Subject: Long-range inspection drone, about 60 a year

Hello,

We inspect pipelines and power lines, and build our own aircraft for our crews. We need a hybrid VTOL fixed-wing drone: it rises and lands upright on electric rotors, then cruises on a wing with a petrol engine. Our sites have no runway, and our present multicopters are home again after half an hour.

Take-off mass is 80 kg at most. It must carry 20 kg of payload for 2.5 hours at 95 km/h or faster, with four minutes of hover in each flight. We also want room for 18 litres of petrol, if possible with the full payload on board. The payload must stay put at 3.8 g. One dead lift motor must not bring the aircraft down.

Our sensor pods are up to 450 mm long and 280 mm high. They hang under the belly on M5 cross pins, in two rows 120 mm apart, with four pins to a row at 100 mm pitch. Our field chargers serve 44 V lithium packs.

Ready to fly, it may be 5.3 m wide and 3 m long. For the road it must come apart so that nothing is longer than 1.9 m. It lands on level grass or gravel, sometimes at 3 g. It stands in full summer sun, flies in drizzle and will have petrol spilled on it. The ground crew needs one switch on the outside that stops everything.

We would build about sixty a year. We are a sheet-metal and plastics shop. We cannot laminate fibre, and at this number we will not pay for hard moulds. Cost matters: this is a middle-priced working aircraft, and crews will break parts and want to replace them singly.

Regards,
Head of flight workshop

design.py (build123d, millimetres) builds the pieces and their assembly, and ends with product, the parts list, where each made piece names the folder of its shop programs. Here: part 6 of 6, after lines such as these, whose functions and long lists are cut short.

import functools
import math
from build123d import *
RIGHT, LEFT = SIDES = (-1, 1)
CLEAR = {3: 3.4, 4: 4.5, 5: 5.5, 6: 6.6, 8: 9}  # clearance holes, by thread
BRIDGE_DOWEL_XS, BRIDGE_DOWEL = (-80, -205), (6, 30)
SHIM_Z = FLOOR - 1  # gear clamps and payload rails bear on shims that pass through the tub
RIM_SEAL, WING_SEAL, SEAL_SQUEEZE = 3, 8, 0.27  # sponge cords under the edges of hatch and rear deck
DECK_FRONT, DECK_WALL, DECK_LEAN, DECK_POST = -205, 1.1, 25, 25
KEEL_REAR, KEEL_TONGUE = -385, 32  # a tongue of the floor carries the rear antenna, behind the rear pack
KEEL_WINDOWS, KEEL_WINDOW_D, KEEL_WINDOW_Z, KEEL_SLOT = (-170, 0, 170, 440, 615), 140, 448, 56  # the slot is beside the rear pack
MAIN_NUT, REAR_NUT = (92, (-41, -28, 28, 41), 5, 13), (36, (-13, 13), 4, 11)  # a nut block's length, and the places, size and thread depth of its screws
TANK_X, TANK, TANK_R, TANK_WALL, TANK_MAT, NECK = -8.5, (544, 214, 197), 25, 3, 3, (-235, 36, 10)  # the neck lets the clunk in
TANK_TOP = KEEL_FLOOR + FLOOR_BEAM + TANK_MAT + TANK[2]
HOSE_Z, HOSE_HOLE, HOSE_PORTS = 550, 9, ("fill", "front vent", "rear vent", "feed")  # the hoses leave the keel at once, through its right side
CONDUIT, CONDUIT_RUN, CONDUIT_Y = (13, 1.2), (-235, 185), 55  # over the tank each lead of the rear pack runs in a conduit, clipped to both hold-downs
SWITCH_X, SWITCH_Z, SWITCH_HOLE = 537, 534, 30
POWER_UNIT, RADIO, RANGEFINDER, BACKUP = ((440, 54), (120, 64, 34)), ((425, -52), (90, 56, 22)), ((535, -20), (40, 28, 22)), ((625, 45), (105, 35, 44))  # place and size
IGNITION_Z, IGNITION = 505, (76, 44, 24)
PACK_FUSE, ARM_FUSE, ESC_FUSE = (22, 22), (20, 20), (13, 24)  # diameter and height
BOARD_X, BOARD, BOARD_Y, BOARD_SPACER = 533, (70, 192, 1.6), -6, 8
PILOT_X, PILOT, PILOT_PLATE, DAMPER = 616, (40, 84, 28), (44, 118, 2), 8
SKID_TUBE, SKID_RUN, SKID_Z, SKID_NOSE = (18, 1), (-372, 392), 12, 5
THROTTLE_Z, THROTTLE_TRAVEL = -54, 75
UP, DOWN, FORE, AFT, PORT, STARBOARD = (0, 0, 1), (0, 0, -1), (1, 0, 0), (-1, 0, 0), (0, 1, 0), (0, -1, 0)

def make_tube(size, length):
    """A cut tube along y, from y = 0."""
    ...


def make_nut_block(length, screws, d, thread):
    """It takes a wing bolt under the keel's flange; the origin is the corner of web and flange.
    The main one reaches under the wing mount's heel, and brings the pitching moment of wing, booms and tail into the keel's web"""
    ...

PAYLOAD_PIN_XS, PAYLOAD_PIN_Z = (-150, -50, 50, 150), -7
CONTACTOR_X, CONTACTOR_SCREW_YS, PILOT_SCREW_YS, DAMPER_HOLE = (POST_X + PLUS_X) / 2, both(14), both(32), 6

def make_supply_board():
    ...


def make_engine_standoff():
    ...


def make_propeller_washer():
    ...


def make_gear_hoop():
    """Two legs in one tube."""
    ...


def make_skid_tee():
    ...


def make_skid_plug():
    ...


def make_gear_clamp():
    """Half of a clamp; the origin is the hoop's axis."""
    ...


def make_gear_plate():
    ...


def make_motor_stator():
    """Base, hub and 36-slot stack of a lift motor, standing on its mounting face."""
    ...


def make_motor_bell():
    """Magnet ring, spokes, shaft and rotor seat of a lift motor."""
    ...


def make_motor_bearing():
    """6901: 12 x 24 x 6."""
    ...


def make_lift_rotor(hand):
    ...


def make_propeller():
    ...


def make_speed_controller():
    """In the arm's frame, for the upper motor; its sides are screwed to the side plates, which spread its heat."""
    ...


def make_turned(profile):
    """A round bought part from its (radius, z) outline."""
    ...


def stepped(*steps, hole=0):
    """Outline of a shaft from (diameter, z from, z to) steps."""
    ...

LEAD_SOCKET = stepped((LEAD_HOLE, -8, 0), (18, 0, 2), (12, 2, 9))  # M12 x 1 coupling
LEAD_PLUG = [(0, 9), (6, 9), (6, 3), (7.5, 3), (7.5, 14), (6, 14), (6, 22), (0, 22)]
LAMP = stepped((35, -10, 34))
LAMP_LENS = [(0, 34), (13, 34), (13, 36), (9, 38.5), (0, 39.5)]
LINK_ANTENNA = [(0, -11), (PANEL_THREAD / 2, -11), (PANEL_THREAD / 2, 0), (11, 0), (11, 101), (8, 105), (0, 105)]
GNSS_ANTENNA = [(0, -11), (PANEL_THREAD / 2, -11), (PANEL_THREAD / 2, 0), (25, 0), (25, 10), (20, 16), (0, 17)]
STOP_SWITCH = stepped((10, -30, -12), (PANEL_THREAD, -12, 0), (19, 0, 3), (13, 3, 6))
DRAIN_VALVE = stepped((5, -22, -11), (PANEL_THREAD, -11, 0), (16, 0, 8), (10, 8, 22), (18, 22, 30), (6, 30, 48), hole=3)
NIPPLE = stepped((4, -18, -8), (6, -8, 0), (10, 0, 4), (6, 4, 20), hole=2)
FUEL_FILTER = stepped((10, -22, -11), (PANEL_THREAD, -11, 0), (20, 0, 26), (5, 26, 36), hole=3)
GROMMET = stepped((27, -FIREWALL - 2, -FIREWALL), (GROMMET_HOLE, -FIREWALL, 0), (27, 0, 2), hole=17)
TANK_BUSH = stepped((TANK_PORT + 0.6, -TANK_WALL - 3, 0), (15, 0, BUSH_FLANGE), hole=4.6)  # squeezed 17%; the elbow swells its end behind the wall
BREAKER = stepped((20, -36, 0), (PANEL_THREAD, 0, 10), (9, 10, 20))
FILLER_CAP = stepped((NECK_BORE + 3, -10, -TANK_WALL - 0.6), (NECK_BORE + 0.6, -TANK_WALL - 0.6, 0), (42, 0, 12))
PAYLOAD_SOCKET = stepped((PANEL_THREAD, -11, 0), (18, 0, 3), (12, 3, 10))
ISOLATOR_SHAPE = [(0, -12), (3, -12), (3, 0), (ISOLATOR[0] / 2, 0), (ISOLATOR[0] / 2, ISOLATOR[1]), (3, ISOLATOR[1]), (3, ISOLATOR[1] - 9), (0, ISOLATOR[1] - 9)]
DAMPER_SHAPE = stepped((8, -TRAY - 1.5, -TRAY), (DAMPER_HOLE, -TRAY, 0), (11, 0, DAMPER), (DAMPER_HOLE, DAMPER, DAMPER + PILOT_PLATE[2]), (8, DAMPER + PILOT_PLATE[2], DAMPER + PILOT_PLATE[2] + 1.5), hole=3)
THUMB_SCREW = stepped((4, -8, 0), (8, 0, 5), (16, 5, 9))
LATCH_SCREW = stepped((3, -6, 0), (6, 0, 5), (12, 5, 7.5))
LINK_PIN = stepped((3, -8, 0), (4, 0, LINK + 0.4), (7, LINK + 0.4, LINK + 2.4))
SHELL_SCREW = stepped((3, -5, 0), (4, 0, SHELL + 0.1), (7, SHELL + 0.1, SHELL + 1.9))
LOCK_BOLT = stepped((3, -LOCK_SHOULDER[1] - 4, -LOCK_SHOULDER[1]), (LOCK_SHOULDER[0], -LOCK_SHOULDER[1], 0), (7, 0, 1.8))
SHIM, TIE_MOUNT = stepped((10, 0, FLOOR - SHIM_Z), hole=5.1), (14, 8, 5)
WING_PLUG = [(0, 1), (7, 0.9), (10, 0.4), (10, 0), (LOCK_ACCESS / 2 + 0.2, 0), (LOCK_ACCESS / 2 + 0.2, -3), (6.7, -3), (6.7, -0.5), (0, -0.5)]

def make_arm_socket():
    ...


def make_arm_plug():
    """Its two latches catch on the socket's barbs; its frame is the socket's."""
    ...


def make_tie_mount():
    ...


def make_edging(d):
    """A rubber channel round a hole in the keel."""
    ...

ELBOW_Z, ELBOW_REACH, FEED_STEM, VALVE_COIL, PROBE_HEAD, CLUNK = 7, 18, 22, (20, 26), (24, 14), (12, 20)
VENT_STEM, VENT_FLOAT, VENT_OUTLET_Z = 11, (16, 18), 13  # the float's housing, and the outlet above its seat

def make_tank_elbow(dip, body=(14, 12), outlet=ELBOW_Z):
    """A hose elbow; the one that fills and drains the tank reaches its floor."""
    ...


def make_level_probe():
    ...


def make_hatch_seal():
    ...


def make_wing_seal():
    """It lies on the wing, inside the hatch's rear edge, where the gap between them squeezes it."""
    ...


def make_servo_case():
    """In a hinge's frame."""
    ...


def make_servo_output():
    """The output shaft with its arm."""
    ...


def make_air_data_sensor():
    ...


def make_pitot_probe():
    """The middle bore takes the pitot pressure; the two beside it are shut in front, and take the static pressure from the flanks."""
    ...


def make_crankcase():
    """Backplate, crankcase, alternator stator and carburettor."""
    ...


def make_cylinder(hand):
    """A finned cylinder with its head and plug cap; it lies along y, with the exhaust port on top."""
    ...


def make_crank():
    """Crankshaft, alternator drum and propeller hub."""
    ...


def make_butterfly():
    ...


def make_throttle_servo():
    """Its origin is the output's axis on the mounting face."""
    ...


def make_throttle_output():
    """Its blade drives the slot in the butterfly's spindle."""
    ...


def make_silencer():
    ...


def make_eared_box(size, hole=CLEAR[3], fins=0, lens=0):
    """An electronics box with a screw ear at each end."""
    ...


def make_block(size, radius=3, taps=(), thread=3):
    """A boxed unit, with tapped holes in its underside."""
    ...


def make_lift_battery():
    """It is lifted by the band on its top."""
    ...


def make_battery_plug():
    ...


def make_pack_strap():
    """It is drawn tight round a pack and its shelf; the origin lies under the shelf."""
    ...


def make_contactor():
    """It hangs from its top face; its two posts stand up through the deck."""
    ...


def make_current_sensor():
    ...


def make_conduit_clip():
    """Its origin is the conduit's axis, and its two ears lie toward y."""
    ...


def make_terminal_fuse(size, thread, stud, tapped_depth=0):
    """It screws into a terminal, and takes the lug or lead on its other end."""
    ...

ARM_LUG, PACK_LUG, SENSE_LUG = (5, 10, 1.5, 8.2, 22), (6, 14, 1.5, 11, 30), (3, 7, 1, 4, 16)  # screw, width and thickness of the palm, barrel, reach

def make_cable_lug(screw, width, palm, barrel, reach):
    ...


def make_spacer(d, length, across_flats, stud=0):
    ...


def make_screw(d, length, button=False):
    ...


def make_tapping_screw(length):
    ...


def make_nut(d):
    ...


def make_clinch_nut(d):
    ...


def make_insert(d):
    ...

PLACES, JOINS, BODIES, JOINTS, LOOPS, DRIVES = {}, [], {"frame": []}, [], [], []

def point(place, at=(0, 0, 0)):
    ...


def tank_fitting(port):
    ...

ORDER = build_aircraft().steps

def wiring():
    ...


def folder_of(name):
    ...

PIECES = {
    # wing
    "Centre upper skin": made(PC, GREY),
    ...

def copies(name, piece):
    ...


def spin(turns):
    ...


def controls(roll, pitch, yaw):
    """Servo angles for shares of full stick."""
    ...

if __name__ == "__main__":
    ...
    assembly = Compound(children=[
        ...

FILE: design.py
        *copies("Supply board", make_supply_board()),  # Supply board
        *copies("Engine standoff", make_engine_standoff()),  # Engine standoff
        *copies("Propeller washer", make_propeller_washer()),  # Propeller washer
        *copies("Gear hoop", make_gear_hoop()),  # Gear hoop
        *copies("Skid", make_tube(SKID_TUBE, SKID_RUN[1] - SKID_RUN[0])),  # Skid
        *copies("Skid tee", make_skid_tee()),  # Skid tee
        *copies("Skid plug", make_skid_plug()),  # Skid plug
        *copies("Gear clamp", make_gear_clamp()),  # Gear clamp
        *copies("Gear plate", make_gear_plate()),  # Gear plate
        *copies("Main nut block", make_nut_block(*MAIN_NUT)),  # Main nut block
        *copies("Motor stator", make_motor_stator()),  # Motor stator
        *copies("Motor bell", make_motor_bell()),  # Motor bell
        *copies("Motor bearing", make_motor_bearing()),  # Motor bearing
        *copies("Anticlockwise rotor", make_lift_rotor(1)),  # Anticlockwise rotor
        *copies("Clockwise rotor", make_lift_rotor(-1)),  # Clockwise rotor

        *copies("Speed controller", make_speed_controller()),  # Speed controller
        *copies("Crankcase", make_crankcase()),  # Crankcase
        *copies("Right cylinder", make_cylinder(RIGHT)),  # Right cylinder
        *copies("Left cylinder", make_cylinder(LEFT)),  # Left cylinder
        *copies("Crank", make_crank()),  # Crank
        *copies("Butterfly", make_butterfly()),  # Butterfly
        *copies("Silencer", make_silencer()),  # Silencer
        *copies("Ignition unit", make_eared_box(IGNITION, CLEAR[4])),  # Ignition unit
        *copies("Engine isolator", make_turned(ISOLATOR_SHAPE)),  # Engine isolator
        *copies("Propeller", make_propeller()),  # Propeller
        *copies("Servo", make_servo_case()),  # Servo
        *copies("Servo output", make_servo_output()),  # Servo output
        *copies("Throttle servo", make_throttle_servo()),  # Throttle servo
        *copies("Throttle servo output", make_throttle_output()),  # Throttle servo output
        *copies("Lift battery", make_lift_battery()),  # Lift battery
        *copies("Battery plug", make_battery_plug()),  # Battery plug
        *copies("Battery strap", make_pack_strap()),  # Battery strap
        *copies("Contactor", make_contactor()),  # Contactor
        *copies("Pack fuse", make_terminal_fuse(PACK_FUSE, 6, 8, 8)),  # Pack fuse
        *copies("Arm fuse", make_terminal_fuse(ARM_FUSE, 5, 4.5, 8)),  # Arm fuse
        *copies("Controller fuse", make_terminal_fuse(ESC_FUSE, 4, 6)),  # Controller fuse
        *copies("Circuit breaker", make_turned(BREAKER)),  # Circuit breaker
        *copies("Cable lug", make_cable_lug(*ARM_LUG)),  # Cable lug
        *copies("Pack lug", make_cable_lug(*PACK_LUG)),  # Pack lug
        *copies("Sense lug", make_cable_lug(*SENSE_LUG)),  # Sense lug
        *copies("Current sensor", make_current_sensor()),  # Current sensor
        *copies("Conduit", make_tube(CONDUIT, CONDUIT_RUN[1] - CONDUIT_RUN[0])),  # Conduit
        *copies("Conduit clip", make_conduit_clip()),  # Conduit clip
        *copies("Power unit", make_eared_box(POWER_UNIT[1], fins=7)),  # Power unit
        *copies("Backup battery", make_block(BACKUP[1])),  # Backup battery
        *copies("Autopilot", make_block(PILOT, 3, PILOT_SCREW_YS)),  # Autopilot
        *copies("Radio", make_eared_box(RADIO[1], fins=5)),  # Radio
        *copies("Rangefinder", make_eared_box(RANGEFINDER[1], lens=20)),  # Rangefinder
        *copies("Link antenna", make_turned(LINK_ANTENNA)),  # Link antenna
        *copies("Satellite antenna", make_turned(GNSS_ANTENNA)),  # Satellite antenna
        *copies("Stop switch", make_turned(STOP_SWITCH)),  # Stop switch
        *copies("Air data sensor", make_air_data_sensor()),  # Air data sensor
        *copies("Pitot probe", make_pitot_probe()),  # Pitot probe
        *copies("Lamp", make_turned(LAMP)),  # Lamp
        *copies("Lamp lens", make_turned(LAMP_LENS)),  # Lamp lens
        *copies("Arm socket", make_arm_socket()),  # Arm socket
        *copies("Arm plug", make_arm_plug()),  # Arm plug
        *copies("Lead socket", make_turned(LEAD_SOCKET)),  # Lead socket
        *copies("Lead plug", make_turned(LEAD_PLUG)),  # Lead plug
        *copies("Payload socket", make_turned(PAYLOAD_SOCKET)),  # Payload socket
        *copies("Grommet", make_turned(GROMMET)),  # Grommet
        *copies("Window edging", make_edging(KEEL_WINDOW_D)),  # Window edging
        *copies("Switch edging", make_edging(SWITCH_HOLE)),  # Switch edging
        *copies("Hose grommet", make_edging(HOSE_HOLE)),  # Hose grommet
        *copies("Wing plug", make_turned(WING_PLUG)),  # Wing plug
        *copies("Hatch seal", make_hatch_seal()),  # Hatch seal
        *copies("Deck seal", make_turned(stepped((RIM_SEAL, 0, DECK_FRONT - KEEL_REAR)))),  # Deck seal
        *copies("Wing seal", make_wing_seal()),  # Wing seal
        *copies("Damper", make_turned(DAMPER_SHAPE)),  # Damper
        *copies("Fuel filter", make_turned(FUEL_FILTER)),  # Fuel filter
        *copies("Drain valve", make_turned(DRAIN_VALVE)),  # Drain valve
        *copies("Bulkhead nipple", make_turned(NIPPLE)),  # Bulkhead nipple
        *copies("Tank bush", make_turned(TANK_BUSH)),  # Tank bush
        *copies("Tank pickup", make_tank_elbow(TANK[2] - 5)),  # Tank pickup
        *copies("Tank vent", make_tank_elbow(VENT_STEM, VENT_FLOAT, VENT_OUTLET_Z)),  # Tank vent
        *copies("Fuel valve", make_tank_elbow(FEED_STEM, VALVE_COIL)),  # Fuel valve
        *copies("Clunk", make_turned(stepped((CLUNK[0], 0, CLUNK[1] - 5), (4, CLUNK[1] - 5, CLUNK[1]), hole=2.5))),  # Clunk
        *copies("Level probe", make_level_probe()),  # Level probe
        *copies("Filler cap", make_turned(FILLER_CAP)),  # Filler cap
        *copies("Button screw M3x5", make_screw(3, 5, button=True)),  # Button screw M3x5
        *copies("Button screw M3x6", make_screw(3, 6, button=True)),  # Button screw M3x6
        *copies("Button screw M3x10", make_screw(3, 10, button=True)),  # Button screw M3x10
        *copies("Button screw M4x6", make_screw(4, 6, button=True)),  # Button screw M4x6
        *copies("Button screw M4x8", make_screw(4, 8, button=True)),  # Button screw M4x8
        *copies("Button screw M4x10", make_screw(4, 10, button=True)),  # Button screw M4x10
        *copies("Button screw M5x6", make_screw(5, 6, button=True)),  # Button screw M5x6
        *copies("Button screw M5x12", make_screw(5, 12, button=True)),  # Button screw M5x12
        *copies("Button screw M6x6", make_screw(6, 6, button=True)),  # Button screw M6x6
        *copies("Button screw M6x12", make_screw(6, 12, button=True)),  # Button screw M6x12
        *copies("Button screw M6x30", make_screw(6, 30, button=True)),  # Button screw M6x30
        *copies("Cap screw M3x8", make_screw(3, 8)),  # Cap screw M3x8
        *copies("Cap screw M4x10", make_screw(4, 10)),  # Cap screw M4x10
        *copies("Cap screw M4x20", make_screw(4, 20)),  # Cap screw M4x20
        *copies("Cap screw M4x45", make_screw(4, 45)),  # Cap screw M4x45
        *copies("Cap screw M5x20", make_screw(5, 20)),  # Cap screw M5x20
        *copies("Cap screw M5x40", make_screw(5, 40)),  # Cap screw M5x40
        *copies("Cap screw M5x45", make_screw(5, 45)),  # Cap screw M5x45
        *copies("Cap screw M6x12", make_screw(6, 12)),  # Cap screw M6x12
        *copies("Cap screw M6x16", make_screw(6, 16)),  # Cap screw M6x16
        *copies("Cap screw M8x30", make_screw(8, 30)),  # Cap screw M8x30
        *copies("Servo screw", make_tapping_screw(9.5)),  # Servo screw
        *copies("Cover screw", make_tapping_screw(6.5)),  # Cover screw
        *copies("Lock nut M3", make_nut(3)),  # Lock nut M3
        *copies("Thin nut M6", make_nut(6)),  # Thin nut M6
        *copies("Panel nut M12", make_nut(12)),  # Panel nut M12
        *copies("Clinch nut M4", make_clinch_nut(4)),  # Clinch nut M4
        *copies("Clinch nut M3", make_clinch_nut(3)),  # Clinch nut M3
        *copies("Lock nut M4", make_nut(4)),  # Lock nut M4
        *copies("Set screw M3x6", make_turned(stepped((3, -6, 0)))),  # Set screw M3x6
        *copies("Insert M3", make_insert(3)),  # Insert M3
        *copies("Insert M4", make_insert(4)),  # Insert M4
        *copies("Stud M3x10", make_turned(stepped((3, 0, 10)))),  # Stud M3x10
        *copies("Bridge dowel", make_turned(stepped((BRIDGE_DOWEL[0], 0, BRIDGE_DOWEL[1])))),  # Bridge dowel
        *copies("Link pin", make_turned(LINK_PIN)),  # Link pin
        *copies("Shell screw", make_turned(SHELL_SCREW)),  # Shell screw
        *copies("Lock bolt", make_turned(LOCK_BOLT)),  # Lock bolt
        *copies("Grey lock bolt", make_turned(LOCK_BOLT)),  # Grey lock bolt
        *copies("Shim", make_turned(SHIM)),  # Shim
        *copies("Tie mount", make_tie_mount()),  # Tie mount
        *copies("Insulating screw", make_screw(4, 8, button=True)),  # Insulating screw
        *copies("Thumb screw", make_turned(THUMB_SCREW)),  # Thumb screw
        *copies("Latch screw", make_turned(LATCH_SCREW)),  # Latch screw
        *copies("Board spacer", make_spacer(3, BOARD_SPACER, 5.5)),  # Board spacer
        *copies("Deck post", make_spacer(4, DECK_POST, 7, 8)),  # Deck post
    ])

    product = {
        "name": "Hybrid VTOL fixed-wing drone",
        "yearly": 60,
        "pieces": {name: entry if "bought" in entry else {"folder": folder_of(name), **entry} for name, entry in PIECES.items()},
        "bodies": BODIES,
        # "glue" is structural epoxy, and contact adhesive under foam and rubber. Screws into metal have a dry nylon patch, which does not harm polycarbonate
        "joins": JOINS,
        "joints": JOINTS,
        "loops": LOOPS,
        "drives": DRIVES,
        "tools": [{"on": "Payload rail-1", "at": [0, 0, SHIM_Z + PAYLOAD_PIN_Z], "payload_kg": 20}],  # the payload hangs between both rails
        "balances": True,
        # Lift rail, 44 V, 310 A in hover and 800 A for seconds (eight controllers, each limited to 100 A, which is 8 N m).
        #   Each of the two 12S packs has its own 350 A plug with a 300 A fuse on it, 25 mm2 leads, current sensor and 350 A contactor: 155 A in hover, 400 A at the peak,
        #   310 A alone for a landing. No lead lies ahead of a fuse, and over the tank the rear pack's leads run in conduits.
        #   From the busbars a 150 A fuse and a 10 mm2 pair run to each arm's 200 A plug, a 6 mm2 pair and an 80 A fuse to each controller, three 4 mm2 phases to each motor.
        #   The packs are plugged in with the contactors open. On the autopilot's ARM the board charges the controllers through 10 ohm, and closes the contactors
        #   only when both packs are there, within 2% of each other, and the busbars have reached 91% of them; their auxiliary contacts report back.
        #   A closed contactor holds itself, and no longer heeds that test: either one alone keeps the rotors turning.
        #   The autopilot reads each pack's voltage, current and temperature, and so counts the hover time that is left.
        #   The motors have no encoder or brake: the controllers read the windings and brake electrically.
        # Engine rail, 24 V 20 A: the starter-generator's power unit, and a floated 6S backup pack behind a 30 A breaker, which is the master switch.
        #   Each has its own pair of leads, plug and diode on the board, and the autopilot reads both voltages ahead of the diodes. There is no common fuse: every load has its own.
        #   A further pair joins the pack to the power unit, which charges it and starts the engine from it.
        #   Six surface servos 2.2 A each at the peak, throttle servo 0.5 A, two lamps, two coils, radio 0.4 A, payload socket 2 A: 17 A with all at their peak.
        #   A harness runs to each arm (two controllers' signals, and lamp or two ruddervator servos) and to each wing (aileron servo, air data sensor).
        #   Each controller and servo has a pulse line of its own from the autopilot, and each air data sensor a serial one for airspeed and static pressure.
        #   No two sockets of different duty on the board take the same plug.
        # Avionics rail, 5 V 2 A, twice, from the board: the autopilot, and from it rangefinder and both satellite antennas; fused, air data and current sensors and level probe.
        # Ignition rail, 12 V 2 A, from the board: ignition and fuel valve. Both have current only while the stop switch is closed, the autopilot gives RUN
        #   and the radio's own output does not give KILL. Two plug leads and the crank sensor's lead leave the ignition. START and engine speed run to the power unit;
        #   the board lets START through only while the ignition has current.
        # Radio: a coaxial lead to each link antenna, and a video lead from the payload socket.
        # The stop switch on the right flank cuts each contactor's coil with one pole, and ignition, fuel valve and starter with the third.
        "cables": wiring(),
        # Cables and hoses are threaded, and their plugs joined, before the skin or module that shuts them in
        "order": ORDER,
        "show": [
            {"move": spin(3), "seconds": 1.6, "steady": True},
            {"move": {**spin(5), "propeller": 1080, "throttle": THROTTLE_TRAVEL}, "seconds": 1.2, "steady": True},
            {"move": {"propeller": 2160, **controls(1, 0, 1)}, "seconds": 0.9, "steady": True},
            {"move": {"propeller": 3240, **controls(-1, 0, -1)}, "seconds": 0.9, "steady": True},
            {"move": {"propeller": 4320, **controls(0, 1, 0)}, "seconds": 0.8, "steady": True},
            {"move": {**spin(7), "propeller": 5040, "throttle": 0, **controls(0, 0, 0)}, "seconds": 1, "steady": True},
        ],
        "spec": {
            # This one weighs 50 kg and its cables about 3 more, so 80 kg allow 20 kg of payload with 7 kg of fuel, or 12 kg with a full tank
            "grams": 45000,
            "size": [2650, 4800, None],
            "volts": 44,
            "loads": [{"on": f"Payload rail-{n}", "newtons": 373, "way": list(DOWN)} for n in (1, 2)],  # the payload at 3.8 g
            "flows": [{"of": "petrol", "bar": 0.05, "in": [NECK[0], 0, TANK_TOP - 20], "out": point(tank_fitting("feed"), (ELBOW_REACH - 2, 0, ELBOW_Z)), "bore": 2.5}],
        },
    }
